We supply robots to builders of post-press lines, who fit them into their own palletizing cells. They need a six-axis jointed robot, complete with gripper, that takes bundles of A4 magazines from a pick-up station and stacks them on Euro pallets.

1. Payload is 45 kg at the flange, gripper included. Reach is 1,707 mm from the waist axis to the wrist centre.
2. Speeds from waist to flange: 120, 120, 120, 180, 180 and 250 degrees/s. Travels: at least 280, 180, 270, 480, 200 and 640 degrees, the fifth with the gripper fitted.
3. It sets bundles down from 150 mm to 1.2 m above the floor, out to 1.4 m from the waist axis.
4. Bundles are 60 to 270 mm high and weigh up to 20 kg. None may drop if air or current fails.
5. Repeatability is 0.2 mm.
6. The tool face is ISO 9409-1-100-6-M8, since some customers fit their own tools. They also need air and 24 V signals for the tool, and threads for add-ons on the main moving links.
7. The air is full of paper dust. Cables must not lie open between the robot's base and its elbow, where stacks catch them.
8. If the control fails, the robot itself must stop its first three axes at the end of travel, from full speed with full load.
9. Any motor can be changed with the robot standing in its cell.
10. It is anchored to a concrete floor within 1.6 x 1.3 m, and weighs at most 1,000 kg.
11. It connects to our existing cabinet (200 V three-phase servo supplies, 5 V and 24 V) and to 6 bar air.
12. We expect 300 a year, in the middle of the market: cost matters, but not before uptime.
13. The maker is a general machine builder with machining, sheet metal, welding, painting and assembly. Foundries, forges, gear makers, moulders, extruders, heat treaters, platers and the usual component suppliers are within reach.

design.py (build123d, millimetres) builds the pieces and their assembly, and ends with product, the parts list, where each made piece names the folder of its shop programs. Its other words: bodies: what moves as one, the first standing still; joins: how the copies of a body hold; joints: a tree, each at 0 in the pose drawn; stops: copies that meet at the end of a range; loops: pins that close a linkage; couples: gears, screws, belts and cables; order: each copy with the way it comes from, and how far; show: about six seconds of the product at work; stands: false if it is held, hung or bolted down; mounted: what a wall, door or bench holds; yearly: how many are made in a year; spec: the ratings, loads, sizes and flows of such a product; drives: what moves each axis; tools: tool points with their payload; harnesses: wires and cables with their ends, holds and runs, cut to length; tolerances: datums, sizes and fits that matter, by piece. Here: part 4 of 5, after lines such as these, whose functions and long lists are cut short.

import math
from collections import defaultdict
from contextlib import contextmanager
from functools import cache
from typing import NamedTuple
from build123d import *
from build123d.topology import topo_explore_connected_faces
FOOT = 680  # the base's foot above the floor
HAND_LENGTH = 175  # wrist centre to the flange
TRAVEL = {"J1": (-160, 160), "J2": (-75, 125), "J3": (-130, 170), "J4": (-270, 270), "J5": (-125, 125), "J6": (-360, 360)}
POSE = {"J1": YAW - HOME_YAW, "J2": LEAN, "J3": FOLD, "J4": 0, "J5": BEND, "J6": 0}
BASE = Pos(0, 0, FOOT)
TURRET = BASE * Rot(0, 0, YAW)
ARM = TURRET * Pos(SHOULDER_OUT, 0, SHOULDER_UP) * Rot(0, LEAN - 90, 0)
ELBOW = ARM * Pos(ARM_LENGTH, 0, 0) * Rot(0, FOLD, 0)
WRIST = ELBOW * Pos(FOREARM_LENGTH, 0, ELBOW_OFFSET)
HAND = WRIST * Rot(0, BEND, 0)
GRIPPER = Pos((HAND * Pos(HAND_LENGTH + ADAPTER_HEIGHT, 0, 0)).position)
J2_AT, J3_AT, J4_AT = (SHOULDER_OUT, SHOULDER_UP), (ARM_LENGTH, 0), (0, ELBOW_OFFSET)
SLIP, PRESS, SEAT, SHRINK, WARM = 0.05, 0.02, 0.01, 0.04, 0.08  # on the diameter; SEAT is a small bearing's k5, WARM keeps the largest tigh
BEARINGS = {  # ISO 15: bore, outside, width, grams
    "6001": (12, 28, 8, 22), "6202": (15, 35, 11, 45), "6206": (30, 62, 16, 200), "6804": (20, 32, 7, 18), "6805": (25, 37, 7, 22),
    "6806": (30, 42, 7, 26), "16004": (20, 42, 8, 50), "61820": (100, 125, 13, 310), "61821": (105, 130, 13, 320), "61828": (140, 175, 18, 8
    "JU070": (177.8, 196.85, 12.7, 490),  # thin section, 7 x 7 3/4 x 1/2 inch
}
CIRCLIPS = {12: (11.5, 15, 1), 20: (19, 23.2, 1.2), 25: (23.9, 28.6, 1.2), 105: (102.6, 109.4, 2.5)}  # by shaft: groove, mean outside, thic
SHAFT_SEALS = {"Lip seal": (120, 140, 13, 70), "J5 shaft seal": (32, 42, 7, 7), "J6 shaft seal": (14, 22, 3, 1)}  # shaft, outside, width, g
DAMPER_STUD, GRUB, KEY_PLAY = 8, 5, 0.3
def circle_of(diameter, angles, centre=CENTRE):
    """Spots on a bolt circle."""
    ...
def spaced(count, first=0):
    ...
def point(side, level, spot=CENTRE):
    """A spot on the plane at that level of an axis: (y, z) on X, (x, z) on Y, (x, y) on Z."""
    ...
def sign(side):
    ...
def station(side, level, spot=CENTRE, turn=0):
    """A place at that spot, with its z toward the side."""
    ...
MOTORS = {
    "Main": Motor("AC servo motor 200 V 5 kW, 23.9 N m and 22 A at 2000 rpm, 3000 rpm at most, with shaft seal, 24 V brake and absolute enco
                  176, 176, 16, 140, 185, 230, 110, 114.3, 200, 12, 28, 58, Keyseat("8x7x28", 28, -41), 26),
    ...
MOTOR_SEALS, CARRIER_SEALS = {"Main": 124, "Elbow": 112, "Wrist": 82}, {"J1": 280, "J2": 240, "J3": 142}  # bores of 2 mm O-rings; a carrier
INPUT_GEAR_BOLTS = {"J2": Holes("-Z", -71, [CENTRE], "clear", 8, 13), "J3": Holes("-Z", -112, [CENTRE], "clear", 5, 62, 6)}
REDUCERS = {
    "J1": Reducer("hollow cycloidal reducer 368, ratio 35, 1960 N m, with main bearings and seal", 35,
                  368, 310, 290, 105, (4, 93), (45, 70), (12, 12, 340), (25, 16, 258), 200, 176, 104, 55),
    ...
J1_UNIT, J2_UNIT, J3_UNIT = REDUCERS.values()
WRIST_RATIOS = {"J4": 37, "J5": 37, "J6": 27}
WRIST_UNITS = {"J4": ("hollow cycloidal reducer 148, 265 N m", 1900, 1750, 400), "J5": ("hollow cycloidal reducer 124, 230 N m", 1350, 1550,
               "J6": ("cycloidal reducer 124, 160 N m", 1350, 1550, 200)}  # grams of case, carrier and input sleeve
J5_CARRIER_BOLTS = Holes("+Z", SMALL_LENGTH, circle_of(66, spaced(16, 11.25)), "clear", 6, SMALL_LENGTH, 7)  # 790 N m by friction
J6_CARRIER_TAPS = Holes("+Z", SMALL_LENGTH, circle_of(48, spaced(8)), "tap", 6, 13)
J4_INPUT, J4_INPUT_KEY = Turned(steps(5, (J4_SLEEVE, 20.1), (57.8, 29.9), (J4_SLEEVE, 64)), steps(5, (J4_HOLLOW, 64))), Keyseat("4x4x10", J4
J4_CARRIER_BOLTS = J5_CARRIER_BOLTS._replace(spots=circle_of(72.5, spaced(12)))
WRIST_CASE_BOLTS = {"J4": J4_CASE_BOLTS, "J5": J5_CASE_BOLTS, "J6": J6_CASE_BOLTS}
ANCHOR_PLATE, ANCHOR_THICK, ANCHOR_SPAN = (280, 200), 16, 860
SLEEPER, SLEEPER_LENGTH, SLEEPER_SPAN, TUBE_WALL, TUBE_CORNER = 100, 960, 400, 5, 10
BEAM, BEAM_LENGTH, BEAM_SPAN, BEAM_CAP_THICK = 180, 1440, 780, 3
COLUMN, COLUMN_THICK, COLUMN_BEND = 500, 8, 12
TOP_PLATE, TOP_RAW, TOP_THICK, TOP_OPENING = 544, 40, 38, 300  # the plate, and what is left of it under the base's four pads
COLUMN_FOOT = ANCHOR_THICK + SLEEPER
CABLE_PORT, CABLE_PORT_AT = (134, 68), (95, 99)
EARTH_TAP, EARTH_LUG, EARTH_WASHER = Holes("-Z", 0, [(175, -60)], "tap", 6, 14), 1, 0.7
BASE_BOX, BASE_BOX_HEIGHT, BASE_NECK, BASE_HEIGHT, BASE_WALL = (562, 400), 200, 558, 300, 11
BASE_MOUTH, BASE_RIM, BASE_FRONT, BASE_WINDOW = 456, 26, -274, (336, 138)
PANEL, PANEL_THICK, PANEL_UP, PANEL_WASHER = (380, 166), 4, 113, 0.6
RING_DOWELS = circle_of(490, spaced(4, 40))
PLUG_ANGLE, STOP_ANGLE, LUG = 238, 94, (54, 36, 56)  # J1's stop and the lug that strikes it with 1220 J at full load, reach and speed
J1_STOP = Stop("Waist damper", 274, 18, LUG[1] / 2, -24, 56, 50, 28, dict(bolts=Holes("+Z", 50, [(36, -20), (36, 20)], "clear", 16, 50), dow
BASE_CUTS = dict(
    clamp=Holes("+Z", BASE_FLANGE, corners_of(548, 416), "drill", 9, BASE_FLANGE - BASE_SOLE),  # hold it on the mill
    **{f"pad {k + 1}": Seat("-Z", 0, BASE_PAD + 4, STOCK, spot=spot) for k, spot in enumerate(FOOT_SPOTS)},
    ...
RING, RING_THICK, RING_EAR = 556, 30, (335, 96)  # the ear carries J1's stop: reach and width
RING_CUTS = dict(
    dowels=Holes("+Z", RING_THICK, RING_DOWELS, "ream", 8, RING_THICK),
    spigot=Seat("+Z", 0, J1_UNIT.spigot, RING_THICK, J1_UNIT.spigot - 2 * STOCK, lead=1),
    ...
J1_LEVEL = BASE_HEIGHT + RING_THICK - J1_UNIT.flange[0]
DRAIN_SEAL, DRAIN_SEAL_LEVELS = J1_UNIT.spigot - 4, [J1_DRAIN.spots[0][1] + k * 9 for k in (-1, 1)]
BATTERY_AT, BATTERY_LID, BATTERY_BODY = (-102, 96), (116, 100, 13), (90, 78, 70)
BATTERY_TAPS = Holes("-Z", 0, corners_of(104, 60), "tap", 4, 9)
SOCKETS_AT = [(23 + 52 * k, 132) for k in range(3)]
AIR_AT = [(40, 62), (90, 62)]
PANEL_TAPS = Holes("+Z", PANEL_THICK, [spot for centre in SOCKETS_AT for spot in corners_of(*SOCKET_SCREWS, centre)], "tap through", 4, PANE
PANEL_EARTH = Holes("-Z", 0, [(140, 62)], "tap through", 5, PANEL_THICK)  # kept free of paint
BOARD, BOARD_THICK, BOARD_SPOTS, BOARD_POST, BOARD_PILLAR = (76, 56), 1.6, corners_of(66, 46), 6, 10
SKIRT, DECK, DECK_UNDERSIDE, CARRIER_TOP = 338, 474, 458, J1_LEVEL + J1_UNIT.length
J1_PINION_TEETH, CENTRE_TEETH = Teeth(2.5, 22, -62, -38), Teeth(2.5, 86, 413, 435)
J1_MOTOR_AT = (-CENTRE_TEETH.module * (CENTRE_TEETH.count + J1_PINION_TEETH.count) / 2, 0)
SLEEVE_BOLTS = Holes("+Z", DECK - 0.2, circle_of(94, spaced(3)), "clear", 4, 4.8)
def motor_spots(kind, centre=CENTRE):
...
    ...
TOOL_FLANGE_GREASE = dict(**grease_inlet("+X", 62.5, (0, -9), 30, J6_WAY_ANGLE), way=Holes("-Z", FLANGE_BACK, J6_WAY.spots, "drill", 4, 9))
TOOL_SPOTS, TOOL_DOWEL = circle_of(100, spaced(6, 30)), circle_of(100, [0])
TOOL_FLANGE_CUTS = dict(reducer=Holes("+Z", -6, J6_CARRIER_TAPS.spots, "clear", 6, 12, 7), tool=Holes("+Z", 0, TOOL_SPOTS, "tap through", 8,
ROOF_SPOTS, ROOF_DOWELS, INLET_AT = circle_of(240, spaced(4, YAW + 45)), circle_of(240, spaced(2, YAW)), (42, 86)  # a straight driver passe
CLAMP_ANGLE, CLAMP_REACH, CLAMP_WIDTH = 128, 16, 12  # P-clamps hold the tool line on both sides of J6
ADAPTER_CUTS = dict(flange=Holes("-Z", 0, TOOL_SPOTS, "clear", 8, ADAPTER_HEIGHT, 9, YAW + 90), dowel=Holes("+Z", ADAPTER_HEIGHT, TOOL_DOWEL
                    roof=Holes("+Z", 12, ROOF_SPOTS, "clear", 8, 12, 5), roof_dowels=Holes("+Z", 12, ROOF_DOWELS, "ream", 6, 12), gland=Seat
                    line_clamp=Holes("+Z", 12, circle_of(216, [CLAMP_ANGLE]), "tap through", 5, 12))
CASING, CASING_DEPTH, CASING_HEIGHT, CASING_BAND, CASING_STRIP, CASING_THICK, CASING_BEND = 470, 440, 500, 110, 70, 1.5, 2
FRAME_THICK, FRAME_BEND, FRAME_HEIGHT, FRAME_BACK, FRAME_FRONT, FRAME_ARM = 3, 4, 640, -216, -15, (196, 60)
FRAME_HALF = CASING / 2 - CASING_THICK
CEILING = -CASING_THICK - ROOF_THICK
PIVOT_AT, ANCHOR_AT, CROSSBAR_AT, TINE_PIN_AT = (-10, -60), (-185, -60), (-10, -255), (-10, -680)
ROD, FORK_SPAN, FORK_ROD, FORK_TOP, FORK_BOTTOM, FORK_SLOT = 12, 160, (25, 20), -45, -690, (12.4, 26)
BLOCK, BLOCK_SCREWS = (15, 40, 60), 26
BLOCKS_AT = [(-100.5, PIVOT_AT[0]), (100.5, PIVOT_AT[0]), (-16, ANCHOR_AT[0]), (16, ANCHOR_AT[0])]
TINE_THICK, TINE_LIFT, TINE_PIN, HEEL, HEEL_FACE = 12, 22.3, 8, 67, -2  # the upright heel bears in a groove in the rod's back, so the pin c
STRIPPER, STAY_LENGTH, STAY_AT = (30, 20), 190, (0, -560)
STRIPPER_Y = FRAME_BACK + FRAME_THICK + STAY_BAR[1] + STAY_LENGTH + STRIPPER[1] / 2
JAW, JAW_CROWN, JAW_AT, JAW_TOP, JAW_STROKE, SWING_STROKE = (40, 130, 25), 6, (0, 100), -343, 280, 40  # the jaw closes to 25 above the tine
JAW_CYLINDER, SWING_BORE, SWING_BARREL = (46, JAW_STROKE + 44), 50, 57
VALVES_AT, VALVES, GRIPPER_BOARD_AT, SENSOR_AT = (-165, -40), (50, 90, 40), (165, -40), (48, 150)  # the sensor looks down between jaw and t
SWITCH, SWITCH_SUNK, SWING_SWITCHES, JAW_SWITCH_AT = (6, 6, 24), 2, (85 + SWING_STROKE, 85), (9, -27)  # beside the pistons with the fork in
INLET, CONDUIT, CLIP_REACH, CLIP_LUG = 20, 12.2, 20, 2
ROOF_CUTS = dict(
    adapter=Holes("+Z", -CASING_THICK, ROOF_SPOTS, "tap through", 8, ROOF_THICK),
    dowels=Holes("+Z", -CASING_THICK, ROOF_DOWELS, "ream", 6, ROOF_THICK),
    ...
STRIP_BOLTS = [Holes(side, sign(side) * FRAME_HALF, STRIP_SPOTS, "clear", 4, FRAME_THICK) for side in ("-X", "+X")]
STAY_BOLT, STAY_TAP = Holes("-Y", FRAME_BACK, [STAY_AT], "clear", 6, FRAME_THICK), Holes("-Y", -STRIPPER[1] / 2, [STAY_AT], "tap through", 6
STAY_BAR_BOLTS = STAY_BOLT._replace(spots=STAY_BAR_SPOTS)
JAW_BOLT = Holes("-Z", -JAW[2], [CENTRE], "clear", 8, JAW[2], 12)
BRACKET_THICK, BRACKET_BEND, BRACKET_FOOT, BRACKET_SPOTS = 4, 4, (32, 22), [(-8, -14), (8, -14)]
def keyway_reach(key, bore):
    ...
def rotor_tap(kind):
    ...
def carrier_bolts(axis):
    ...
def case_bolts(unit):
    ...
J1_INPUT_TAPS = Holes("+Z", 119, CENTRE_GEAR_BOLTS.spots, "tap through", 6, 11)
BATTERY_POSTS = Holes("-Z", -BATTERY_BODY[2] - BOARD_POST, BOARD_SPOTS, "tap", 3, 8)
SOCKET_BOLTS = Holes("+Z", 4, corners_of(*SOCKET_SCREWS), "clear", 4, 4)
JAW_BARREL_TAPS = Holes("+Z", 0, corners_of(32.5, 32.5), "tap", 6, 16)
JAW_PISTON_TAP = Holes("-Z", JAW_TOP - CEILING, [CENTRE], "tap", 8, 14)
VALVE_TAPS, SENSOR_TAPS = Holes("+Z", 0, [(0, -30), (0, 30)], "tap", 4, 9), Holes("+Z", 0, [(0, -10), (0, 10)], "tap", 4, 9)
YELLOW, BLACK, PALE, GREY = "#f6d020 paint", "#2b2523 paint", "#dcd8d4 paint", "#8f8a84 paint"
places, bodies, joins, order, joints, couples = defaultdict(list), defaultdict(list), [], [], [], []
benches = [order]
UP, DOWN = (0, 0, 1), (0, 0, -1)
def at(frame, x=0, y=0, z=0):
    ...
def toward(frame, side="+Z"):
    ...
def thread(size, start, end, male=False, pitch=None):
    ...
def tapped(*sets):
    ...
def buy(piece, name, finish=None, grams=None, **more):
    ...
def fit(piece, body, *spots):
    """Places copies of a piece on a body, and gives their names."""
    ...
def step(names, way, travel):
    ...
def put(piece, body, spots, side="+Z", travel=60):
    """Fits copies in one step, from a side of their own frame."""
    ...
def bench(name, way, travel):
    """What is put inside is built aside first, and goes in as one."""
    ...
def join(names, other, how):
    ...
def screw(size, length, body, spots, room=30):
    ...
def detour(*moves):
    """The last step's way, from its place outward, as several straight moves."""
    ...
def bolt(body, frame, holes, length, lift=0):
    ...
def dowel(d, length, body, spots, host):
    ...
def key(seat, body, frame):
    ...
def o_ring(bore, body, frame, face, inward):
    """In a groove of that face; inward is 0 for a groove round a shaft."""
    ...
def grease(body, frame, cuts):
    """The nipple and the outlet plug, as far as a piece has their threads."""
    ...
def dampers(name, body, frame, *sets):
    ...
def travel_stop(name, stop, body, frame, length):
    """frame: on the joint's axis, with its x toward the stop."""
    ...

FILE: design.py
def shaft_seal(name, body, place, host, side, travel=60):
    """place: on its open face, which looks at the grease, with z toward its back."""
    shaft, outside, width, grams = SHAFT_SEALS[name]
    join(put(buy(name, f"radial shaft seal {shaft} x {outside} x {width}", "black rubber", grams, material="rubber NBR"), body, place, side, travel), host, "press")


def circlip(shaft, body, frame, sizes, side="+Z", travel=30):
    """sizes: those of its groove."""
    root, outside, thick = CIRCLIPS[shaft]
    kind = "circlip DIN 471" if shaft < 100 else "circlip without lugs, type SW,"
    piece = buy(f"Circlip {shaft}", f"{kind} {shaft} x {thick}", "blackened steel", round((outside**2 - root**2) * thick / 160, 1), material="spring steel", flexible=True)
    put(piece, body, frame * Pos(0, 0, sizes[1]), side, travel)


def wind(piece, body, place):
    """Lays a band in its place."""
    names = fit(piece, body, place)
    benches[-1].append({"put": names, "in_place": "wound"})
    return names[0]


def edge_trim(piece, body, place, grams):
    wind(buy(piece, "rubber edge trim for 8 mm plate, cut to length", "grey rubber", grams, material="rubber EPDM"), body, place)


def pillar(piece, size, length, finish, grams):
    return buy(piece, f"hexagon pillar M{size} x {length}", finish, grams, threads=[thread(size, 0, -2 * size, True), thread(size, length, length - 2 * size + 1)])


def bearing(size, place, shaft, housing, side="+Z", travel=40):
    """shaft, housing: the body of each ring, and the copy that it is pressed to; a ring without one slides into its seat."""
    bore, outside, width, grams = BEARINGS[size]
    rings = []
    for ring, share, (body, *hosts) in (("inner", 0.35, shaft), ("outer", 0.65, housing)):
        rings += fit(buy(f"{size} {ring} ring", f"ball bearing {size}-2RS C3, {bore} x {outside} x {width}", "steel", round(share * grams)), body, place)
        for host in hosts:
            join(rings[-1:], host, "press")
    step(rings, toward(place, side), travel)


def bracket(name, body, frame, holes, foot_side, *moves):
    """Screws a cable bracket on, its foot pointing to that side; moves are its way out, if that isn't straight."""
    normal, foot = point(holes.side, sign(holes.side)), point(foot_side, sign(foot_side))
    middle = (point(holes.side, holes.level, holes.spots[0]) + point(holes.side, holes.level, holes.spots[1])) / 2
    put(name, body, frame * Plane(middle + foot * BRACKET_SPOTS[0][1], normal.cross(foot), normal).location, travel=20)
    if moves:
        detour(*moves)
    bolt(body, frame, holes, 12, BRACKET_THICK)


def hinge(name, on, moves, frame, **more):
    joints.append({"name": name, "type": "hinge", "on": on, "moves": moves, "at": at(frame), "axis": toward(frame), **more})


def axis_joint(name, on, moves, frame):
    hinge(name, on, moves, frame, range=[end - POSE[name] for end in TRAVEL[name]])


def spindle(body, on, frame, drive, between, **how):
    """A shaft of a drive train, and what it turns with."""
    hinge(body, on, body, frame)
    couples.append({"follows": body, "drive": drive, "between": between, **how})


def meshing(frame, teeth, mate_frame, mate):
    """The least turn in its frame that brings a spur gear into mesh with its mate."""
    own, other = (math.degrees(math.atan2(spot.Y, spot.X)) for spot in ((a.inverse() * b).position for a, b in ((frame, mate_frame), (mate_frame, frame))))
    alike = round(Vector(toward(frame)).dot(Vector(toward(mate_frame))))
    return (own - (180 - alike * other * mate.count) / teeth.count) % (360 / teeth.count)


def shrink_on(name, body, frame, seat, shaft, travel=60):
    """A key, and the gear or socket that goes over it warm."""
    join(key(seat, body, frame), shaft, "press")
    join(put(name, body, frame, travel=travel), shaft, "press")


def servo(kind, body, rotor_body, frame, turn=0, sockets=0):
    """A motor with the key in its shaft; gives stator and rotor."""
    motor, parts = MOTORS[kind], []
    for part, share, finish, angle, threads in (("stator", 0.55, "black paint", 0, None), ("rotor", 0.25, "steel", turn, tapped(rotor_tap(kind))),
                                                ("brake", 0.17, "black paint", sockets, None), ("encoder", 0.03, "#c0281e plastic", sockets, None)):
        piece = buy(f"{kind} {part}", motor.bought, finish, round(1000 * share * motor.kg), threads=threads)
        parts += fit(piece, rotor_body if part == "rotor" else body, frame * Rot(0, 0, angle))
    step(parts, UP, 0)
    join(key(motor.keyseat, rotor_body, frame * Rot(0, 0, turn)), parts[1], "press")
    return parts[:2]


def bolt_motor(kind, body, frame, length):
    motor = MOTORS[kind]
    screw(motor.bolt, length, body, [frame * Pos(*spot, motor.flange) for spot in motor_spots(kind)], motor.length)


def reducer(axis, fixed, fixed_frame, moving, moving_frame):
    unit, parts = REDUCERS[axis], []
    cranks = [moving_frame * Pos(spot) for spot in circle_of(unit.cranks, spaced(3, 60))]
    for part, share, body, spots in (("case", 0.3, fixed, [fixed_frame]), ("carrier", 0.48, moving, [moving_frame]), ("first disc", 0.09, moving, [moving_frame]),
                                     ("second disc", 0.09, moving, [moving_frame]), ("crank", 0.01, moving, cranks)):
        threads = (axis, part) == ("J1", "carrier") and tapped(carrier_bolts(axis))
        finish = YELLOW if part == "case" and axis != "J1" else "blackened steel"
        parts += fit(buy(f"{axis} {part}", unit.bought, finish, round(1000 * share * unit.kg), threads=threads), body, *spots)
    buy(f"{axis} input gear", unit.bought, "steel", {"J1": 3000, "J2": 350, "J3": 500}[axis], threads=axis == "J1" and tapped(J1_INPUT_TAPS))
    return parts


def wrist_reducer(axis, fixed, fixed_frame, moving, moving_frame, input_frame):
    kind, case, carrier, sleeve = WRIST_UNITS[axis]
    name = f"{kind}, ratio {WRIST_RATIOS[axis]}, with main bearing and seal"
    step([*fit(buy(f"{axis} case", name, "blackened steel", case), fixed, fixed_frame),
          *fit(buy(f"{axis} carrier", name, "steel", carrier, threads=axis == "J6" and tapped(J6_CARRIER_TAPS)), moving, moving_frame),
          *fit(buy(f"{axis} input sleeve", name, "steel", sleeve), f"{axis} input", input_frame)], toward(fixed_frame), 110)
    bolt(fixed, fixed_frame, WRIST_CASE_BOLTS[axis], 25)


def mitre_pair(frame, first, second, count):
    """The places of two mitre gears that look toward those sides; a tooth of the first stands in a gap of the second."""
    a, b = point(first, sign(first)), point(second, sign(second))
    return frame * Plane((0, 0, 0), b, a).location, frame * Plane((0, 0, 0), a, b).location * Rot(0, 0, 180 / count)


# ================================================================ order of assembly
# Screws are of grade 12.9, tightened in aluminium as for 8.8, and go in with thread locker, which also seals those that reach into grease.
# Faces of gear cases that have no O-ring get liquid gasket, and all ball bearings are sealed.
PEDESTAL_TOP = Pos(0, 0, FOOT - TOP_THICK)
PANEL_FRAME = BASE * station("-Y", BASE_FRONT)

J1_MOTOR = TURRET * Pos(*J1_MOTOR_AT, DECK)
J2_OUTPUT, J3_OUTPUT, J5_OUTPUT = ARM_CUTS["carrier"].level, J3_MOTOR_LEVEL - DISC_WEB, TILT_CUTS["carrier"].level
J2_CASE, J3_CASE = TURRET * station("-Y", J2_OUTPUT, J2_AT), ARM * station("-Y", J3_OUTPUT, J3_AT)
J2_MOTOR = J2_CASE * Pos(0, 0, J2_UNIT.flange[1] + MOTOR_FLANGE_THICK)
J3_MOTOR, J3_TRUNNION = ELBOW * station("+Y", J3_MOTOR_LEVEL), ARM * station("+Y", SLEEVE_SEAT, J3_AT, -SLEEVE_WINDOW_ANGLE)
MOTOR_FRAMES = {"J1": J1_MOTOR, "J2": J2_MOTOR, "J3": J3_MOTOR, **{axis: ELBOW * station("-X", GEAR_COVER_BACK, spot) for axis, spot in WRIST_MOTORS_AT.items()}}
SOCKET_TURNS = {"J1": -135, "J2": -135, "J3": 0, "J4": 0, "J5": 45, "J6": 105}
ROLL, PIVOT, TURN = ELBOW * station("+X", 0, J4_AT), WRIST * station("-Y", 0), HAND * station("+X", 0)
J5_IN, J5_CROSS = mitre_pair(WRIST * Pos(CROSS_AT), "-X", "-Y", LARGE_MITRE_TEETH[0])
J6_IN, J6_CROSS = mitre_pair(WRIST * Pos(CROSS_AT), "-X", "-Y", SMALL_MITRE_TEETH[0])
J6_PIVOT, J6_OUT = mitre_pair(HAND, "-Y", "+X", SMALL_MITRE_TEETH[0])
J6_WHEEL_TURN = meshing(J6_PIVOT, GEARS["J6 side wheel"].teeth, J6_CROSS, GEARS["J6 side pinion"].teeth)
J6_PIVOT, J6_OUT = J6_PIVOT * Rot(0, 0, J6_WHEEL_TURN), J6_OUT * Rot(0, 0, -J6_WHEEL_TURN)
J5_SLEEVE = PIVOT * Rot(0, 0, meshing(PIVOT, GEARS["J5 side wheel"].teeth, J5_CROSS, GEARS["J5 side pinion"].teeth))
J4_UNIT, SOCKET_PLATE_FRAME = ELBOW * station("-X", J4_LEVEL, J4_AT), ELBOW * station("+X", OUTLET_FACE, SOCKET_PLATE_AT)
TOOL_SOCKET, TOOL_AIR = (SOCKET_PLATE_FRAME * SOCKET_PLATE_CUTS[name].places()[0] for name in ("socket", "air"))
LINE_CLIP = ROLL * Plane((*WRIST_SPOTS[-1], TUBE_END - TUBE_FLANGE), WRIST_SPOTS[-1], DOWN).location * Pos(CLIP_REACH, 0)
HAND_CLAMP, ADAPTER_CLAMP = HAND * TILT_CUTS["line_clamp"].places()[0], GRIPPER * ADAPTER_CUTS["line_clamp"].places()[0] * Rot(0, 0, CLAMP_ANGLE)
motors = {}


def air_fitting():
    return buy("Air fitting", "push-in bulkhead fitting for 6 mm hose, M14x1", "nickel", 30, threads=[thread(14, 0, -20, True, 1)])


def build_pedestal():
    """Welded upside down, painted, then levelled on shims and anchored; the eight M20 anchors belong to the floor"""
    put("Pedestal top", "base", PEDESTAL_TOP)
    halves = [put("Column half", "base", Pos(0, 0, COLUMN_FOOT) * Rot(0, 0, turn), "-Z")[0] for turn in (0, 180)]
    join(halves, "Pedestal top-1", "weld")
    join(halves[:1], halves[1], "weld")
    sleepers = put("Sleeper", "base", [Pos(0, k * SLEEPER_SPAN / 2, ANCHOR_THICK + SLEEPER / 2) for k in (-1, 1)], "-Z")
    beams = put("Floor beam", "base", [Pos(k * BEAM_SPAN / 2, 0, COLUMN_FOOT + BEAM / 2) * Rot(0, 0, 90) for k in (-1, 1)])
    for side, half, sleeper in zip(("-Y", "+Y"), halves, sleepers):
        plates = put("Anchor plate", "base", [Pos(0, sign(side) * SLEEPER_SPAN / 2) * Rot(0, 0, turn) * Pos(ANCHOR_SPAN / 2, 0) for turn in (180, 0)], "-Z")
        join([half, *beams, *plates], sleeper, "weld")
        ends = [station(side, sign(side) * BEAM_LENGTH / 2, (k * BEAM_SPAN / 2, COLUMN_FOOT + BEAM / 2)) for k in (-1, 1)]
        for cap, beam in zip(put("Beam cap", "base", ends), beams):
            join([cap], beam, "weld")
    put(buy("Earth lock washer", "serrated lock washer DIN 6798 A 6.4", "zinc steel", 0.3), "base", PEDESTAL_TOP * EARTH_TAP.places(EARTH_LUG)[0], travel=40)
    put(buy("Earth screw", "ISO4762 M6x12"), "base", PEDESTAL_TOP * EARTH_TAP.places(EARTH_LUG + EARTH_WASHER)[0], travel=40)
    edge_trim("Column trim", "base", Pos(0, 0, COLUMN_FOOT) * station("+Y", -COLUMN / 2, CABLE_PORT_AT), 20)


def build_base():
    put("Base", "base", BASE)
    feet = [BASE * place for place in BASE_CUTS["feet"].places()]
    put(buy("Washer M20", "ISO7089 M20"), "base", feet)
    put(buy("Foot bolt", "ISO4017 M20x50"), "base", [place * Pos(0, 0, 3) for place in feet], travel=70)
    plug = buy("Screw plug", "screw plug DIN 910 M16x1.5", "zinc steel", 35, threads=[thread(16, 0, -12, True, 1.5)])
    put(plug, "base", BASE * BASE_CUTS["plug"].places()[0])
    ring = BASE * Pos(0, 0, BASE_HEIGHT)
    dowel(8, 24, "base", [ring * Pos(*spot, -10) for spot in RING_DOWELS[::2]], "Base-1")
    with bench("base ring", UP, 220):
        put("Base ring", "base", ring)
        bracket("Base bracket", "base", ring, RING_CUTS["bracket"], "-X")
    bolt("base", ring, RING_CUTS["base"], 35)
    grease("base", ring, RING_CUTS)
    dowel(12, 30, "base", [ring * place for place in RING_CUTS["stop_dowels"].places(-15)], "Base ring-1")
    travel_stop("J1 stop", J1_STOP, "base", ring * station("+Z", RING_THICK, turn=STOP_ANGLE), 80)


def build_connector_plate():
    face = PANEL_FRAME * Pos(0, 0, PANEL_THICK)
    box, sockets = face * Pos(BATTERY_AT), [face * Pos(spot) for spot in SOCKETS_AT]
    connector = "heavy-duty connector set size 10B, 250 V: panel base, earthed frame with three modules of 4 x 40 A, 8 x 16 A or 12 x 10 A, and hood with screen gland"
    washer = buy("Panel lock washer", "serrated lock washer DIN 6798 A 5.3", "zinc steel", 0.2)  # bites through the paint, and bonds the plate to the base
    with bench("connector plate", toward(face), 130):
        put("Connector plate", "base", PANEL_FRAME)
        put(buy("Battery box", "battery box with lid and four C cells, 6 V", "#3a3432 plastic", 420, threads=tapped(BATTERY_TAPS, BATTERY_POSTS)), "base", box, travel=100)
        bolt("base", box, BATTERY_TAPS, 12, PANEL_THICK)
        put("Battery board", "base", box * station("-Z", BATTERY_POSTS.level))
        bolt("base", box, BATTERY_POSTS, 8, BOARD_THICK)
        put(buy("Base socket", connector, "aluminium", 180), "base", sockets)
        bolt("base", PANEL_FRAME, PANEL_TAPS, 8, SOCKET_BOLTS.depth)
        put(air_fitting(), "base", [face * Pos(spot) for spot in AIR_AT])
        put(buy("Fitting nut", "lock nut M14x1", "nickel", 4, threads=[thread(14, 0, 4, pitch=1)]), "base", [PANEL_FRAME * Pos(*spot, -4) for spot in AIR_AT], "-Z")
        put(washer, "base", PANEL_FRAME * PANEL_EARTH.places(EARTH_LUG)[0], travel=40)
        put(buy("Panel earth screw", "ISO4762 M5x6"), "base", PANEL_FRAME * PANEL_EARTH.places(EARTH_LUG + PANEL_WASHER)[0], travel=40)
    put(washer, "base", [BASE * place for place in BASE_CUTS["panel"].places(PANEL_THICK)], travel=30)
    bolt("base", BASE, BASE_CUTS["panel"], 12, PANEL_THICK + PANEL_WASHER)
    hoods = put(buy("Hood", connector, "aluminium", 220), "base", sockets)
    for lever, hood in zip(put(buy("Locking lever", "locking clip of the heavy-duty connector", "steel", 22), "base", sockets, "+Y", 55), hoods):
        join([lever], hood, "clamp")


def build_j1():
    level = Pos(0, 0, J1_LEVEL)
    with bench("J1 reducer", UP, 80):
        step([*reducer("J1", "base", BASE * level, "turret", TURRET * level), *fit("J1 input gear", "J1 input", TURRET * level)], UP, 0)
        for height in reversed(DRAIN_SEAL_LEVELS):
            o_ring(DRAIN_SEAL, "base", BASE * level, height, 0)
    bolt("base", BASE * level, case_bolts(J1_UNIT), 40)
    put("Centre gear", "J1 input", TURRET)
    bolt("J1 input", TURRET, CENTRE_GEAR_BOLTS, 30)
    bearing("61820", TURRET * Pos(0, 0, 442), ("J1 input", "Centre gear-1"), ("turret",))
    o_ring(CARRIER_SEALS["J1"], "turret", TURRET, CARRIER_TOP, -1)
    with bench("turret", UP, 160):
        put("Turret", "turret", TURRET)
        with bench("cable sleeve", UP, 220):
            put("Cable sleeve", "turret", TURRET)
            o_ring(SLEEVE_SEAL, "turret", TURRET, sum(SLEEVE_GROOVE[1:]) / 2, 0)
        bolt("turret", TURRET, SLEEVE_BOLTS, 10)
    bolt("turret", TURRET, DECK_CUTS["carrier_bolts"], 80)
    grease("turret", TURRET, DECK_CUTS)
    turn = meshing(J1_MOTOR, J1_PINION_TEETH, TURRET, CENTRE_TEETH)
    with bench("J1 motor", UP, 100):
        motors["J1"] = servo("Main", "turret", "J1 rotor", J1_MOTOR, turn, SOCKET_TURNS["J1"])
        o_ring(MOTOR_SEALS["Main"], "turret", J1_MOTOR, 0, 1)
        put("J1 pinion", "J1 rotor", J1_MOTOR * Rot(0, 0, turn), "-Z")
        end = J1_MOTOR * station("-Z", J1_PINION_TEETH.start)
        put(buy("End washer", "shaft end washer 9 x 36 x 4", "steel", 30), "J1 rotor", end)
        screw(8, 20, "J1 rotor", end * Pos(0, 0, 4))
    detour(Vector(UP) * 100, Vector(toward(TURRET, "-X")) * 250)
    bolt_motor("Main", "turret", J1_MOTOR, 35)
    bracket("Turret bracket", "turret", TURRET, DECK_CUTS["bracket"], "+X")
    axis_joint("J1", "base", "turret", TURRET)
    spindle("J1 input", "turret", TURRET, "J1", ["J1 input gear-1", "J1 carrier-1"], ratio=J1_UNIT.ratio, unit=True)
    spindle("J1 rotor", "turret", J1_MOTOR, "J1 input", ["J1 pinion-1", "Centre gear-1"], ratio=-CENTRE_TEETH.count / J1_PINION_TEETH.count)


def build_j2():
    carrier = ARM * station("-Y", J2_OUTPUT)
    dampers("Large damper", "turret", TURRET, *J2_DAMPER_TAPS)
    for side in ("-Y", "+Y"):
        edge_trim("Window trim", "turret", TURRET * station(side, sign(side) * CHEEK_GAP, CABLE_WINDOW_AT), 20)
    edge_trim("Turret trim", "turret", TURRET * station("+Y", MOTOR_PORT_FACE, MOTOR_PORT_AT), 10)
    with bench("lower arm", toward(ARM, "+X"), 400):
        put("Lower arm", "arm", ARM)
        bracket("Hub bracket", "arm", ARM, ARM_CUTS["bracket"], "-Z")
        grease("arm", ARM, ARM_CUTS)
        bearing("61828", ARM * station("+Y", ARM_CUTS["bearing"].level), ("turret",), ("arm", "Lower arm-1"))
    with bench("J2 reducer", toward(J2_CASE), 130):
        step(reducer("J2", "turret", J2_CASE, "arm", carrier), UP, 0)
        o_ring(CARRIER_SEALS["J2"], "arm", carrier, 0, 1)
        o_ring(J2_UNIT.carrier + 12, "turret", J2_CASE, J2_UNIT.flange[1], -1)
    bolt("arm", carrier, carrier_bolts("J2"), 130)
    flange = J2_CASE * Pos(0, 0, J2_UNIT.flange[1])
    put("Motor flange", "turret", flange)
    bolt("turret", flange, MOTOR_FLANGE_CUTS["reducer"], 70)
    trunnion = TURRET * station("+Y", HEAD_FLOOR, J2_AT)
    put("Trunnion", "turret", trunnion, travel=130)
    bolt("turret", trunnion, TRUNNION_BOLTS, 20)
    bracket("Head bracket", "turret", TURRET, TURRET_CUTS["head_bracket"], "-Z", *[Vector(toward(TURRET, side)) * length for side, length in (("+Y", 14), ("-Z", 80), ("+Y", 120))])
    grease("turret", flange, MOTOR_FLANGE_CUTS)
    with bench("J2 motor", toward(J2_MOTOR), 100):
        motors["J2"] = servo("Main", "turret", "J2 rotor", J2_MOTOR, 0, SOCKET_TURNS["J2"])
        o_ring(MOTOR_SEALS["Main"], "turret", J2_MOTOR, 0, 1)
        put("J2 input gear", "J2 rotor", J2_MOTOR, "-Z")
        bolt("J2 rotor", J2_MOTOR, INPUT_GEAR_BOLTS["J2"], 25)
    bolt_motor("Main", "turret", J2_MOTOR, 35)
    axis_joint("J2", "turret", "arm", ARM * station("+Y", 0))
    spindle("J2 rotor", "turret", J2_MOTOR, "J2", ["J2 input gear-1", "J2 carrier-1"], ratio=-J2_UNIT.ratio, unit=True)


def build_j3():
    carrier = ELBOW * station("-Y", J3_OUTPUT)
    with bench("elbow", toward(ARM, "+X"), 500):
        put("Elbow housing", "elbow", ELBOW)
        bearing("JU070", ELBOW * station("+Y", ELBOW_CUTS["bearing"].level), ("arm",), ("elbow", "Elbow housing-1"))
        bracket("Elbow bracket", "elbow", ELBOW, ELBOW_CUTS["bracket"], "-Z", Vector(toward(ELBOW)) * 60, Vector(toward(ELBOW, "+Y")) * 220)
        put("Motor disc", "elbow", J3_MOTOR, "-Z")
        bolt("elbow", J3_MOTOR, MOTOR_DISC_CUTS["housing"], 30)
        grease("elbow", J3_MOTOR, MOTOR_DISC_CUTS)
    with bench("J3 reducer", toward(J3_CASE), 110):
        step(reducer("J3", "arm", J3_CASE, "elbow", carrier), UP, 0)
        o_ring(CARRIER_SEALS["J3"], "elbow", carrier, 0, 1)
        o_ring(J3_UNIT.carrier + 12, "arm", J3_CASE, J3_UNIT.flange[1], -1)
    bolt("elbow", carrier, carrier_bolts("J3"), 90)
    close_cap("Reducer cap", "arm", J3_CASE * Pos(0, 0, J3_UNIT.flange[1]), 40)
    with bench("elbow trunnion", toward(J3_TRUNNION), 100):
        put("Elbow trunnion", "arm", J3_TRUNNION)
        dowel(4, 12, "arm", J3_TRUNNION * ELBOW_TRUNNION_CUTS["cap"].places(-8.5)[0], "Elbow trunnion-1")
    bolt("arm", J3_TRUNNION, ELBOW_TRUNNION_CUTS["arm"], 12)
    with bench("J3 motor", toward(J3_MOTOR), 420):
        motors["J3"] = servo("Elbow", "elbow", "J3 rotor", J3_MOTOR, 0, SOCKET_TURNS["J3"])
        o_ring(MOTOR_SEALS["Elbow"], "elbow", J3_MOTOR, 0, 1)
        put("J3 input gear", "J3 rotor", J3_MOTOR, "-Z")
        bolt("J3 rotor", J3_MOTOR, INPUT_GEAR_BOLTS["J3"], 70)
    bolt_motor("Elbow", "elbow", J3_MOTOR, 25)
    travel_stop("J3 stop", J3_STOP, "elbow", ELBOW * station("-Y", J3_STOP_FACE, turn=J3_STOP_ANGLE), 90)
    axis_joint("J3", "arm", "elbow", J3_MOTOR)
    spindle("J3 rotor", "elbow", J3_MOTOR, "J3", ["J3 input gear-1", "J3 carrier-1"], ratio=J3_UNIT.ratio, unit=True)


def close_cap(name, body, frame, length):
    put(name, body, frame)
    bolt(body, frame, CAPS[name].bolts, length)
    grease(body, frame, CAPS[name].ports)


def mitre_gear(piece, body, frame, shank, seat):
    """A mitre gear with the shim that sets its mesh."""
    gear, = put(piece, body, frame)
    shim = buy(f"Mesh shim {shank}", f"shim ring {shank} x {MITRE_COLLARS[shank]} x {MESH_SHIM}, picked from 0.3 to 0.7", "steel", 0.5)
    put(shim, body, frame * Pos(0, 0, seat - MESH_SHIM), travel=140)
    return gear


def large_mitre(piece, body, frame, housing, travel):
    """A large mitre gear, pressed into its two bearings and secured behind them."""
    gear = f"{piece}-1"
    for level, side in zip(MITRE_SEATS, ("-Z", "+Z")):
        bearing("6805", frame * Pos(0, 0, level), (body, gear), ("forearm", housing), side, 110)
    with bench(f"{body} gear", toward(frame, "-Z"), travel):
        mitre_gear(piece, body, frame, 25, MITRE_SEATS[0])
    circlip(25, body, frame, LARGE_MITRE_GROOVE, travel=45)
    return gear


def small_mitre(piece, body, frame, size, housing):
    """A small mitre gear with the bearing behind its teeth."""
    gear = mitre_gear(piece, body, frame, 20, SMALL_MITRE_SEAT)
    bearing(size, frame * Pos(0, 0, SMALL_MITRE_SEAT), (body, gear), housing, travel=140)
    return gear


def build_hand():
    level, flange = Pos(0, 0, J6_LEVEL), TURN * Pos(0, 0, HAND_LENGTH)
    put("Tilting body", "hand", HAND)
    with bench("J6 last gear", toward(J6_OUT), 170):
        last = small_mitre("Last mitre gear", "J6 input", J6_OUT, "16004", ("hand", "Tilting body-1"))
        circlip(20, "J6 input", J6_OUT, LAST_MITRE_GROOVE, travel=120)
        put("Thrust sleeve", "J6 input", J6_OUT, travel=120)
        join(key(LAST_MITRE_KEY, "J6 input", J6_OUT), last, "press")
    with bench("J6 pivot gear", toward(J6_PIVOT), 60):
        small_mitre("Small mitre gear", "J6 pivot", J6_PIVOT, "16004", ("hand", "Tilting body-1"))
    put("Bearing spacer", "hand", J6_PIVOT, travel=120)
    wrist_reducer("J6", "hand", TURN * level, "flange", TURN * level, J6_OUT * level)
    put("Tool flange", "flange", flange)
    bolt("flange", flange, TOOL_FLANGE_CUTS["reducer"], 16)
    grease("flange", flange, TOOL_FLANGE_GREASE)
    grease("hand", HAND, TILT_CUTS)
    grease("hand", HAND, dict(outlet=TILT_CUTS["j6_outlet"]))


def build_wrist():
    """Built, shimmed and greased on the bench."""
    carrier, sleeve = HAND * station("-Y", J5_OUTPUT), J5_SLEEVE * Pos(0, 0, -J5_OUTPUT)
    put("Wrist housing", "forearm", WRIST)
    j5_cross = large_mitre("Large mitre gear", "J5 cross", J5_CROSS, "Wrist housing-1", 180)
    with bench("J6 cross gear", toward(J6_CROSS, "-Z"), 200):
        j6_cross = small_mitre("Small mitre gear", "J6 cross", J6_CROSS, "6804", ("J5 cross", j5_cross))
    with bench("cartridge", toward(J5_IN), 70):
        put("Cartridge", "forearm", J5_IN)
        j5_first = large_mitre("J5 input mitre", "J5 shaft", J5_IN, "Cartridge-1", 130)
        join(put(buy("Needle bearing", "drawn cup needle bearing HK 1210, 12 x 16 x 10", "steel", 5), "J5 shaft", J5_IN * Pos(0, 0, NEEDLE_SEAT)), j5_first, "press")
        with bench("J6 first gear", toward(J6_IN, "-Z"), 150):
            j6_first = small_mitre("J6 input mitre", "J6 shaft", J6_IN, "6804", ("J5 shaft", j5_first))
    cap = WRIST * station("+Y", BEVEL_BOX_FACE, CROSS_AT)
    put("Bevel cap", "forearm", cap)
    bolt("forearm", cap, BEVEL_CAP_BOLTS, 12)
    grease("forearm", cap, dict(grease=BEVEL_CAP_GREASE))
    grease("forearm", WRIST, WRIST_CUTS)
    wrist_reducer("J5", "forearm", WRIST * station("-Y", J5_OUTPUT), "hand", carrier, sleeve)
    with bench("hand", toward(HAND, "+Y"), 220):
        build_hand()
    bolt("hand", carrier, J5_CARRIER_BOLTS, 55)
    j6_pivot = bodies["J6 pivot"][0]
    shrink_on("J5 side pinion", "J5 cross", J5_CROSS, LARGE_MITRE_KEY, j5_cross)
    shrink_on("J5 side wheel", "J5 input", J5_SLEEVE, LARGE_MITRE_KEY, "J5 input sleeve-1")
    for name, body, frame, gear in (("J6 side pinion", "J6 cross", J6_CROSS, j6_cross), ("J6 side wheel", "J6 pivot", J6_PIVOT, j6_pivot)):
        shrink_on(name, body, frame, SMALL_MITRE_KEY, gear)
        bearing("6001", frame * Pos(0, 0, SMALL_MITRE_END - BEARINGS["6001"][2]), (body, gear), ("forearm",))
    dowel(4, 12, "forearm", [WRIST * place for place in WRIST_CUTS["dowels"].places(-6)], "Wrist housing-1")
    put("Wrist cover", "forearm", WRIST, "-Y")
    bolt("forearm", WRIST, WRIST_CUTS["cover"], 40, CASE_FACE - COVER_RIM)
    grease("forearm", WRIST, WRIST_COVER_CUTS)
    dowel(6, 24, "forearm", [WRIST * place for place in WRIST_CUTS["tube_dowels"].places(-12.5)], "Wrist housing-1")
    axis_joint("J5", "forearm", "hand", WRIST * station("+Y", 0))
    spindle("J5 input", "forearm", PIVOT, "J5", ["J5 input sleeve-1", "J5 carrier-1"], ratio=WRIST_RATIOS["J5"], unit=True)
    spindle("J5 cross", "forearm", J5_CROSS, "J5 input", ["J5 side pinion-1", "J5 side wheel-1"], ratio=-SIDE_WHEEL_COUNT / SIDE_PINION_COUNT)
    spindle("J5 shaft", "forearm", J5_IN, "J5 cross", [j5_first, j5_cross], ratio=-1)
    axis_joint("J6", "hand", "flange", TURN)
    spindle("J6 input", "hand", J6_OUT, "J6", ["J6 input sleeve-1", "J6 carrier-1"], ratio=-WRIST_RATIOS["J6"], unit=True)
    spindle("J6 pivot", "hand", J6_PIVOT, "J6 input", [j6_pivot, "Last mitre gear-1"], ratio=-1)
    spindle("J6 cross", "forearm", J6_CROSS, "J6 pivot", ["J6 side pinion-1", "J6 side wheel-1"], ratio=-SIDE_WHEEL_COUNT / SIDE_PINION_COUNT)
    spindle("J6 shaft", "forearm", J6_IN, "J6 cross", [j6_first, j6_cross], ratio=-1)


def build_j4():
    """The forearm goes in through the nose into the register of its reducer; the seal passes over its flange."""
    axis_joint("J4", "elbow", "forearm", ROLL)
    spindle("J4 input", "elbow", J4_UNIT, "J4", ["J4 input sleeve-1", "J4 carrier-1"], ratio=WRIST_RATIOS["J4"], unit=True)
    put("Nose", "elbow", ROLL)
    bolt("elbow", ROLL, NOSE_BOLTS, 25)
    wrist_reducer("J4", "elbow", J4_UNIT, "forearm", J4_UNIT, J4_UNIT)
    with bench("forearm", toward(ROLL), 540):
        put("Forearm tube", "forearm", ROLL)
        join(put("Journal sleeve", "forearm", ROLL, "-Z", 540), "Forearm tube-1", "press")
        bearing("61821", ROLL * Pos(0, 0, NOSE_SEAT), ("forearm", "Journal sleeve-1"), ("elbow",), "-Z", 540)
        circlip(105, "forearm", ROLL, JOURNAL_GROOVE, "-Z", 540)
    bolt("forearm", J4_UNIT, J4_CARRIER_BOLTS, 55)
    shaft_seal("Lip seal", "elbow", ROLL * Pos(0, 0, NOSE_SEAL), "Nose-1", "+Z", 280)
    with bench("outer shaft", toward(ROLL), 860):
        put("J5 shaft", "J5 shaft", J5_IN)
        bearing("6206", J5_IN * Pos(0, 0, SHAFT_MOUTH), ("J5 shaft", "J5 shaft-1"), ("forearm",), "-Z")
    with bench("inner shaft", toward(ROLL), 880):
        put("J6 shaft", "J6 shaft", J6_IN)
        join(put("Guide collar", "J6 shaft", J6_IN, "-Z", 260), "J6 shaft-1", "glue")
        wind(buy("Guide band", "PTFE guide band 9.7 x 1.5, cut to length", "brown plastic", 2, material="PTFE", flexible=True), "J6 shaft", J6_IN * Pos(0, 0, GUIDE_GROOVE[1]))


def mount_wrist():
    """The wrist goes on last, its splines into the two shafts."""
    with bench("wrist", toward(ROLL), 120):
        build_wrist()
    put(buy("Line clip", "rubber-lined steel cable clip 12 mm with lug for M6", "zinc steel", 12), "forearm", LINE_CLIP, "+X", 100)
    for spot in WRIST_SPOTS:
        screw(6, 25, "forearm", ROLL * station("-Z", TUBE_END - TUBE_FLANGE - CLIP_LUG * (spot == WRIST_SPOTS[-1]), spot))
        detour(Vector(toward(ROLL, "-Z")) * 55, Vector(at(ROLL, *spot)) - Vector(at(ROLL)))

def build_gear_case():
    """The first stages of J4, J5 and J6, and the cover with their motors."""
    stud = ELBOW * station("+X", 0, IDLER_AT)
    idler = stud * Rot(0, 0, meshing(stud, IDLER_TEETH, J4_UNIT, J4_WHEEL_TEETH))
    shaft_seal("J5 shaft seal", "J4 input", J5_IN * station("-Z", J5_TAIL - 2), "J4 input sleeve-1", "-Z")
    bearing("6806", J5_IN * Pos(0, 0, J5_TAIL), ("J5 shaft", "J5 shaft-1"), ("J4 input",), travel=60)
    shrink_on("J4 wheel", "J4 input", J4_UNIT, J4_INPUT_KEY, "J4 input sleeve-1")
    join(put("Idler stud", "elbow", stud, "-Z", 90), "Elbow housing-1", "press")
    with bench("idler", toward(stud, "-Z"), 70):
        put("J4 idler", "J4 idler", idler)
        for level, side in zip(IDLER_SEATS, ("-Z", "+Z")):
            bearing("6202", idler * Pos(0, 0, level), ("elbow",), ("J4 idler", "J4 idler-1"), side)
    put(buy("Washer M6", "large washer 6.4 x 18 x 1.6", "zinc steel", 2.8), "elbow", stud * IDLER_STUD_TAP.places()[0])
    bolt("elbow", stud, IDLER_STUD_TAP, 12, 1.6)
    shrink_on("J5 wheel", "J5 shaft", J5_IN, J5_SHAFT_KEY, "J5 shaft-1")
    shaft_seal("J6 shaft seal", "J5 shaft", J5_IN * station("-Z", J6_SEAL_LEVEL + SHAFT_SEALS["J6 shaft seal"][2]), "J5 shaft-1", "-Z")
    shrink_on("J6 wheel", "J6 shaft", J6_IN, J6_SHAFT_KEY, "J6 shaft-1")
    put(buy("Spacer ring", "spacer ring 12 x 17 x 2", "steel", 2), "J6 shaft", J6_IN * Pos(0, 0, J6_WHEEL_TEETH.end))
    dowel(6, 20, "elbow", [ELBOW * place for place in ELBOW_CUTS["dowels"].places(-10)], "Elbow housing-1")
    put("Gear cover", "elbow", ELBOW, "-X")
    bolt("elbow", ELBOW, GEAR_COVER_CUTS["housing"], 30)
    bearing("6001", J6_IN * Pos(0, 0, J6_TAIL), ("J6 shaft", "J6 shaft-1"), ("elbow",))
    circlip(12, "J6 shaft", J6_IN, J6_TAIL_GROOVE)
    cap = ELBOW * station("-X", GEAR_COVER_BACK, J4_AT)
    put("Bearing cap", "elbow", cap)
    bolt("elbow", cap, BEARING_CAP_BOLTS, 12)
    grease("elbow", ELBOW, GEAR_COVER_CUTS)
    bracket("Duct bracket", "elbow", ELBOW, GEAR_COVER_CUTS["bracket"], "+Z")
    spindle("J4 idler", "elbow", idler, "J4 input", ["J4 idler-1", "J4 wheel-1"], ratio=J4_WHEEL_TEETH.count / IDLER_TEETH.count)
    for axis, drive, mate, mate_frame, teeth, sense in (("J4", "J4 idler", "J4 idler-1", idler, IDLER_TEETH, 1), ("J5", "J5 shaft", "J5 wheel-1", J5_IN, J5_WHEEL_TEETH, -1),
                                                        ("J6", "J6 shaft", "J6 wheel-1", J6_IN, J6_WHEEL_TEETH, -1)):
        frame, body, gear = MOTOR_FRAMES[axis], f"{axis} rotor", GEARS[f"{axis} pinion"]
        turn = meshing(frame, gear.teeth, mate_frame, teeth)
        with bench(f"{axis} motor", toward(frame), 110):
            motors[axis] = servo("Wrist", "elbow", body, frame, turn, SOCKET_TURNS[axis])
            o_ring(MOTOR_SEALS["Wrist"], "elbow", frame, 0, 1)
            pinion, = put(f"{axis} pinion", body, frame * Rot(0, 0, turn), "-Z")
            put(buy("Grub screw", "ISO4026 M5x5"), body, frame * Rot(0, 0, turn) * station("+X", keyway_reach(gear.key, gear.bore) - KEY_PLAY + GRUB, (0, gear.grub)), travel=20)
        bolt_motor("Wrist", "elbow", frame, 20)
        spindle(body, "elbow", frame, drive, [pinion, mate], ratio=sense * teeth.count / gear.teeth.count)
    feet = [ELBOW * station("-X", GEAR_COVER_BACK, spot) for spot in POST_SPOTS]
    put(buy("Pillar shim", f"laminated shim washer 6.4 x 12 x {POST_SHIM}", "steel", 2), "elbow", feet)
    put(pillar("Cover pillar", 6, POST_LENGTH, "zinc steel", 150), "elbow", [foot * Pos(0, 0, POST_SHIM) for foot in feet])


def build_socket_plate():
    with bench("socket plate", toward(SOCKET_PLATE_FRAME), 45):
        put("Socket plate", "elbow", SOCKET_PLATE_FRAME)
        put(buy("Tool socket", "panel feed-through M12, 12 poles, thread M16x1.5", "nickel", 22, threads=[thread(16, 0, -20, True, 1.5)]), "elbow", TOOL_SOCKET, travel=25)
        put(air_fitting(), "elbow", TOOL_AIR, travel=25)
    bolt("elbow", SOCKET_PLATE_FRAME, SOCKET_PLATE_CUTS["housing"], 12)


def close_lid(name, body, frame, spot, host):
    place = frame * station("+Y", LIDS[name].level, spot)
    with bench(name.lower(), toward(place), 40):
        lid, = put(name, body, place)
        seal = o_ring(LIDS[name].seal, body, place, LID_SEAL_LEVEL, 0)
    join(join(seal, lid, "press"), host, "press")


def close_covers():
    close_lid("Shoulder cap", "turret", TURRET, J2_AT, "Turret-1")
    close_lid("Elbow cap", "arm", ARM, J3_AT, "Elbow trunnion-1")
    put("Rear cover", "elbow", ELBOW, "-X", 300)
    bolt("elbow", ELBOW, REAR_COVER_CUTS["posts"], 12)
    for body, frame, holes in (("turret", TURRET, TURRET_CUTS["mount"]), ("arm", ARM, ARM_CUTS["mount"]), ("elbow", ELBOW, ELBOW_CUTS["mounts"])):
        bolt(body, frame, holes, holes.size + 2)  # these close the threads for the user's equipment


def build_fork():
    """The swing fork with its tines and its cylinder, hung in four blocks."""
    across = {name: GRIPPER * station("+X", 0, spot) for name, spot in (("pivot", PIVOT_AT), ("anchor", ANCHOR_AT), ("crossbar", CROSSBAR_AT), ("tine", TINE_PIN_AT))}
    slant = point("X", 0, CROSSBAR_AT) - point("X", 0, ANCHOR_AT)
    cylinder, name = GRIPPER * Plane(point("X", 0, ANCHOR_AT), (1, 0, 0), slant).location, f"round pneumatic cylinder {SWING_BORE} x {SWING_STROKE}, with eyes of 12 and reed switches at both ends"
    with bench("fork", DOWN, 120):
        put("Crossbar", "fork", across["crossbar"])
        step([*fit(buy("Swing cylinder", name, "aluminium", 750), "swing barrel", cylinder), *fit(buy("Swing piston", name, "steel", 400), "swing piston", cylinder),
              *fit(buy("Swing switch", name, "black plastic", 5), "swing barrel", *[cylinder * Pos(SWING_BARREL / 2 - SWITCH_SUNK, 0, z) for z in SWING_SWITCHES])], (1, 0, 0), 130)
        for side in ("-X", "+X"):
            put("Fork rod", "fork", GRIPPER * Pos(sign(side) * FORK_SPAN / 2, 0), side)
        put("Pivot rod", "fork", across["pivot"], travel=230)
        put(buy("Grub screw", "ISO4026 M5x5"), "fork", [GRIPPER * station("+Y", PIVOT_AT[0] + (ROD - SLIP) / 2 + 5, (x, z)) for x in (-FORK_SPAN / 2, FORK_SPAN / 2) for _, z in (PIVOT_AT, CROSSBAR_AT)])
        dowel(12, 50, "swing barrel", across["anchor"] * Pos(0, 0, -25), "Swing cylinder-1")
        for k, (x, y) in enumerate(BLOCKS_AT, 1):
            with bench(f"pivot block {k}", (math.copysign(1, x), 0, 0), 40):
                put("Pivot block", "flange", GRIPPER * Pos(x, y, CEILING))
                bush = buy("Pivot bush", "plain bush 12 x 14 x 15, PTFE lined", "bronze", 4)
                join(put(bush, "flange", GRIPPER * station("+X", x - BLOCK[0] / 2, (y, PIVOT_AT[1]))), f"Pivot block-{k}", "press")
    bolt("flange", GRIPPER, ROOF_CUTS["blocks"], 20)
    hinge("fork", "flange", "fork", across["pivot"])
    hinge("swing pivot", "flange", "swing barrel", across["anchor"])
    joints.append({"name": "swing", "type": "slide", "on": "swing barrel", "moves": "swing piston", "at": at(cylinder), "axis": toward(cylinder), "range": [-SWING_STROKE, 0]})
    pin = buy("Tine pin", "hardened shoulder screw ISO 7379 8 x 25, M6, grade 12.9", "blackened steel", 17, threads=[thread(6, -FORK_ROD[0], -FORK_ROD[0] - 11, True)])
    for k, side in enumerate(("-X", "+X"), 1):
        eye, head = across["tine"] * Pos(0, 0, (sign(side) * FORK_SPAN - TINE_THICK) / 2), GRIPPER * station(side, sign(side) * (FORK_SPAN + FORK_ROD[0]) / 2, TINE_PIN_AT)
        with bench(f"tine {k} with bush", DOWN, 90):
            put("Tine", f"tine {k}", eye)
            join(put(buy("Tine bush", "plain bush 8 x 10 x 12, PTFE lined", "bronze", 2), f"tine {k}", eye), f"Tine-{k}", "press")
        put(pin, "fork", head)
        put(buy("Tine nut", "ISO7040 M6"), "fork", head * station("-Z", -FORK_ROD[0]), travel=20)
        hinge(f"tine {k}", "fork", f"tine {k}", across["tine"], range=[0, TINE_LIFT])


def build_gripper():
    ceiling = GRIPPER * Pos(0, 0, CEILING)
    dowel(8, 20, "flange", TURN * Pos(*TOOL_DOWEL[0], HAND_LENGTH - 10), "Tool flange-1")
    put("Adapter disc", "flange", GRIPPER, "-Z")
    bolt("flange", GRIPPER, ADAPTER_CUTS["flange"], 25)
    dowel(6, 24, "flange", [GRIPPER * station("-Z", 11, spot) for spot in ROOF_DOWELS], "Adapter disc-1")
    with bench("gripper", DOWN, 60):
        put("Roof plate", "flange", GRIPPER)
        build_fork()
        put("Stripper", "flange", GRIPPER * Pos(0, STRIPPER_Y), "+Y")
        bolt("flange", GRIPPER, ROOF_CUTS["stripper"], 20)
        put(pillar("Stripper stay", 6, STAY_LENGTH, "zinc steel", 130), "flange", GRIPPER * Pos(0, STRIPPER_Y) * STAY_TAP.places()[0])
        cylinder, name = ceiling * Pos(JAW_AT), f"pneumatic cylinder ISO 21287, 32 x {JAW_STROKE}, with square rod and reed switch"
        step([*fit(buy("Jaw cylinder", name, "aluminium", 900, threads=tapped(JAW_BARREL_TAPS)), "flange", cylinder),
              *fit(buy("Jaw piston", name, "steel", 400, threads=tapped(JAW_PISTON_TAP)), "jaw", cylinder),
              *fit(buy("Jaw switch", name, "black plastic", 5), "flange", cylinder * Pos(JAW_CYLINDER[0] / 2 - SWITCH_SUNK, *JAW_SWITCH_AT))], DOWN, 60)
        bolt("flange", GRIPPER, ROOF_CUTS["cylinder"], 20)
        put("Jaw", "jaw", GRIPPER * Pos(*JAW_AT, JAW_TOP), "-Z")
        bolt("jaw", GRIPPER * Pos(*JAW_AT, JAW_TOP), JAW_BOLT, 25)
        put(buy("Valve block", "manifold with two 5/2 solenoid valves 24 V 1 W, pilot check valves, exhaust throttles and a pressure switch", "aluminium", 380, threads=tapped(VALVE_TAPS)), "flange", ceiling * Pos(VALVES_AT), "-Z")
        bolt("flange", GRIPPER, ROOF_CUTS["valves"], 12)
        sensor = "laser sensor with background suppression, 24 V PNP, spot 3 mm, set to 586 mm"  # 40 short of the tines: it accepts no bundle that the jaw doesn't reach
        put(buy("Bundle sensor", sensor, "black plastic", 25, threads=tapped(SENSOR_TAPS)), "flange", ceiling * Pos(SENSOR_AT), "-Z")
        bolt("flange", GRIPPER, ROOF_CUTS["sensor"], 12)
        put(pillar("Board pillar", 3, BOARD_PILLAR, "brass", 2), "flange", [GRIPPER * place for place in ROOF_CUTS["board"].places()])
        put("Gripper board", "flange", ceiling * station("-Z", -BOARD_PILLAR, GRIPPER_BOARD_AT))
        bolt("flange", GRIPPER, ROOF_CUTS["board"], 6, BOARD_PILLAR + BOARD_THICK)
        with bench("gripper frame", (0, -1, 0), 460):
            put("Gripper frame", "flange", GRIPPER)
            put("Stay bar", "flange", GRIPPER, "+Y")
            bolt("flange", GRIPPER, STAY_BAR_BOLTS, 16)
        bolt("flange", GRIPPER, STAY_BOLT, 40)
        put("Gripper casing", "flange", GRIPPER, travel=520)
        put("Side panel", "flange", GRIPPER * station("+X", FRAME_HALF))
        put("Side panel", "flange", GRIPPER * station("+X", -CASING / 2), "-Z")
        for edge in ("left", "right"):
            bolt("flange", GRIPPER, ROOF_CUTS[edge], 12, FRAME_THICK + CASING_THICK)
        for holes in STRIP_BOLTS:
            bolt("flange", GRIPPER, holes, 10, CASING_THICK)
            put(buy("Lock nut", "ISO10511 M4"), "flange", [GRIPPER * place * Rot(180, 0, 0) for place in holes.places(-FRAME_THICK)], travel=30)
        put(buy("Conduit gland", "cable gland M20x1.5", "#dcd8d4 plastic", 8, threads=[thread(INLET, 0, CEILING - 6, True, 1.5)]), "flange", GRIPPER * Pos(INLET_AT))
        put(buy("Gland nut", "lock nut M20x1.5", "#dcd8d4 plastic", 2, threads=[thread(INLET, 0, 5, pitch=1.5)]), "flange", ceiling * station("-Z", 0, INLET_AT), travel=150)
    for place in ADAPTER_CUTS["roof"].places():
        screw(8, 20, "flange", GRIPPER * place)
    for body, place in (("hand", HAND_CLAMP), ("flange", ADAPTER_CLAMP)):
        put(buy("Line clamp", "rubber-lined P-clamp DIN 3016, 12 x 12, for M5", "zinc steel", 6), body, place, travel=20)
        screw(5, 12, body, place * Pos(0, 0, CLIP_LUG))
    joints.append({"name": "jaw", "type": "slide", "on": "flange", "moves": "jaw", "at": at(cylinder), "axis": list(DOWN), "range": [0, JAW_STROKE]})


build_pedestal()
build_base()
build_j1()
build_j2()
build_j3()
build_j4()
build_gear_case()
mount_wrist()
build_socket_plate()
build_connector_plate()
close_covers()
build_gripper()

# ================================================================ wiring, inside
# Every rail but the battery's comes from the controller's cabinet, which is left out. Its stop circuit drops the amplifiers and the brakes' supply.
#   200 V three-phase, from one amplifier for each axis (at rated torque J1 11 A, J2 19.4 A, J3 9.5 A, J4 to J6 5.5 A): screened power cable, base socket 1, sleeved wires to each motor
#   Protective earth: a core to each motor, and one to socket 1's frame and the connector plate's stud
#   5 V, 0.3 A and a twisted serial pair for each encoder, which also reports its motor's heat: encoder cable, base socket 2, a screened cable to each; the screen goes through on a pin of its own
#   6 V, under 1 mA, from the battery box through the battery board: one more core of the encoders' cables
#   24 V for the six brakes, 0.8 A each: tool cable, base socket 3, two wires to each motor's plug
#   24 V, 0.5 A for two valves, the bundle sensor, the jaw's pressure switch and three reed switches: tool cable, base socket 3, tool socket, conduit, gripper board
#   Air at 6 bar goes the same way to the valve block; the second hose, throttled to 0.1 bar, purges the base of paper dust
#   Without current the valves keep the fork in and the jaw down; without air their check valves hold the bundle
# The wires lie loose and greased in their sleeves. They twist along J1's hollow axis, whose ties are closed at the middle of its travel.
# Round J2 they make a coil of 1.5 to 2.1 turns, and round J3 one of 1.1 to 1.9. Both ends of a coil are tied across the axis, so it winds and unwinds by bending.
WIRED = {"J2": (10, 19.4, "M40 6"), "J1": (4, 11, "M40 6"), "J3": (2.5, 9.5, "M17 6"), **dict.fromkeys(WRIST_MOTORS_AT, (1, 5.5, "Mini-Fit 2x3"))}  # mm2, A, plug
BASE_PLUGS = {"power": (25, 40), "encoders": (36, 10), "tool": (24, 10)}  # ways and A; of the power socket J2 has the 40 A module, J1 and J3 that of 16 A, the wrist that of 10 A
FRAME_EARTH = BASE_PLUGS["power"][0]
TOOL_NETS = {"JAW": "white", "SWING": "grey", "GRIPPED": "pink", "BUNDLE": "black", "FORK_IN": "green", "FORK_OUT": "yellow", "JAW_UP": "violet", "+24V": "brown", "GND": "blue"}


def power_cores(axis):
    """Net, pin of the base's socket, pin of the motor's plug, wire, amps."""
    (area, amps, _), first = WIRED[axis], 4 * list(WIRED).index(axis)
    cores = (("U", "brown", amps), ("V", "black", amps), ("W", "grey", amps), ("PE", "green-yellow", 0))
    return [[f"{axis}_{net}", str(first + k), str(k), f"{area} mm2 {colour}", load] for k, (net, colour, load) in enumerate(cores, 1)]


def brake_cores(axis):
    first = 12 + 2 * list(WIRED).index(axis)
    return [[f"{axis}_BRAKE{pole}", str(first + k), str(4 + k), f"0.5 mm2 {colour}", 0.8] for k, (pole, colour) in enumerate((("+", "red"), ("-", "blue")), 1)]


def encoder_cores(axis):
    first = 6 * list(WIRED).index(axis)
    cores = ((f"{axis}_5V", "red 0.5 mm2", 0.3), ("GND", "black 0.5 mm2", 0.3), (f"{axis}_DATA+", "green", 0.02), (f"{axis}_DATA-", "yellow", 0.02), ("SCREEN", "grey", 0), ("+6V", "pink", 0.001))
    return [[net, str(first + k), str(k), colour, load] for k, (net, colour, load) in enumerate(cores, 1)]


def tool_cores():
    return [[net, str(k), str(k), colour, 0.2] for k, (net, colour) in enumerate(TOOL_NETS.items(), 1)]


def tool_cable(start, end):
    return {"kind": "9x0.14 robot cable", "d": 5.6, "from": start, "to": end, "cores": tool_cores()}


def hose(start, end):
    return {"kind": "grey PU hose 6x4", "d": 6, "from": start, "to": end}


def end_on(copy, by, frame, spot=(0, 0, 0), out="+Z", row="+Y", **more):
    return {"on": copy, "by": by, "at": at(frame, *spot), "out": toward(frame, out), "row": toward(frame, row), **more}


def tie(copy, frame, spot, along):
    return {"tie": copy, "at": at(frame, *spot), "along": toward(frame, along)}


def breakout(frame, spot, along):
    return {"at": at(frame, *spot), "along": toward(frame, along)}


def tied(*way):
    return {"via": list(way), "cover": "ties"}


def sleeved(*way):
    return {"via": list(way), "cover": "sleeve"}


def via(frame, *spots):
    return [at(frame, *spot) for spot in spots]


def coil(frame, centre, start, end):
    """Spots between the ends of a spiral about y; each end is an angle from x toward z, a radius and a y."""
    count = round(abs(end[0] - start[0]) / 45)
    turns = [Vector(start) + (Vector(end) - Vector(start)) * k / count for k in range(1, count)]
    return via(frame, *[point("Y", y, circle_of(2 * radius, [angle], centre)[0]) for angle, radius, y in turns])


J2_COIL, J3_COIL = (90, 96, 185), (90, 72, SLEEVE_SEAT + SLEEVE_TIE_LEVEL)  # where they begin
SOCKET_FRAMES = {axis: frame * Rot(0, 0, SOCKET_TURNS[axis]) for axis, frame in MOTOR_FRAMES.items()}
PLUG_EXITS = {"J1 motor": "+Z", "J1 encoder": "+Z", "J2 motor": "-Z"}
THROUGH_CHEEK = [(10, -35, 695), (30, -130, 715), (30, -230, 708)]
UNDER_MOTOR = [(-48, 55, -68), (-55, 12, -78), (0, -12, -82)]  # out of the way that the J3 motor comes out by
WRIST_BRANCHES = {"J4 motor": (135, (-285, 76, -52)), "J4 encoder": (125, (-290, 80, -26)), "J5 motor": (205, (-295, 45, 25)), "J5 encoder": (195, (-295, 70, 15)),
                  "J6 motor": (165, (-285, 25, 30)), "J6 encoder": (160, (-310, 45, 5))}
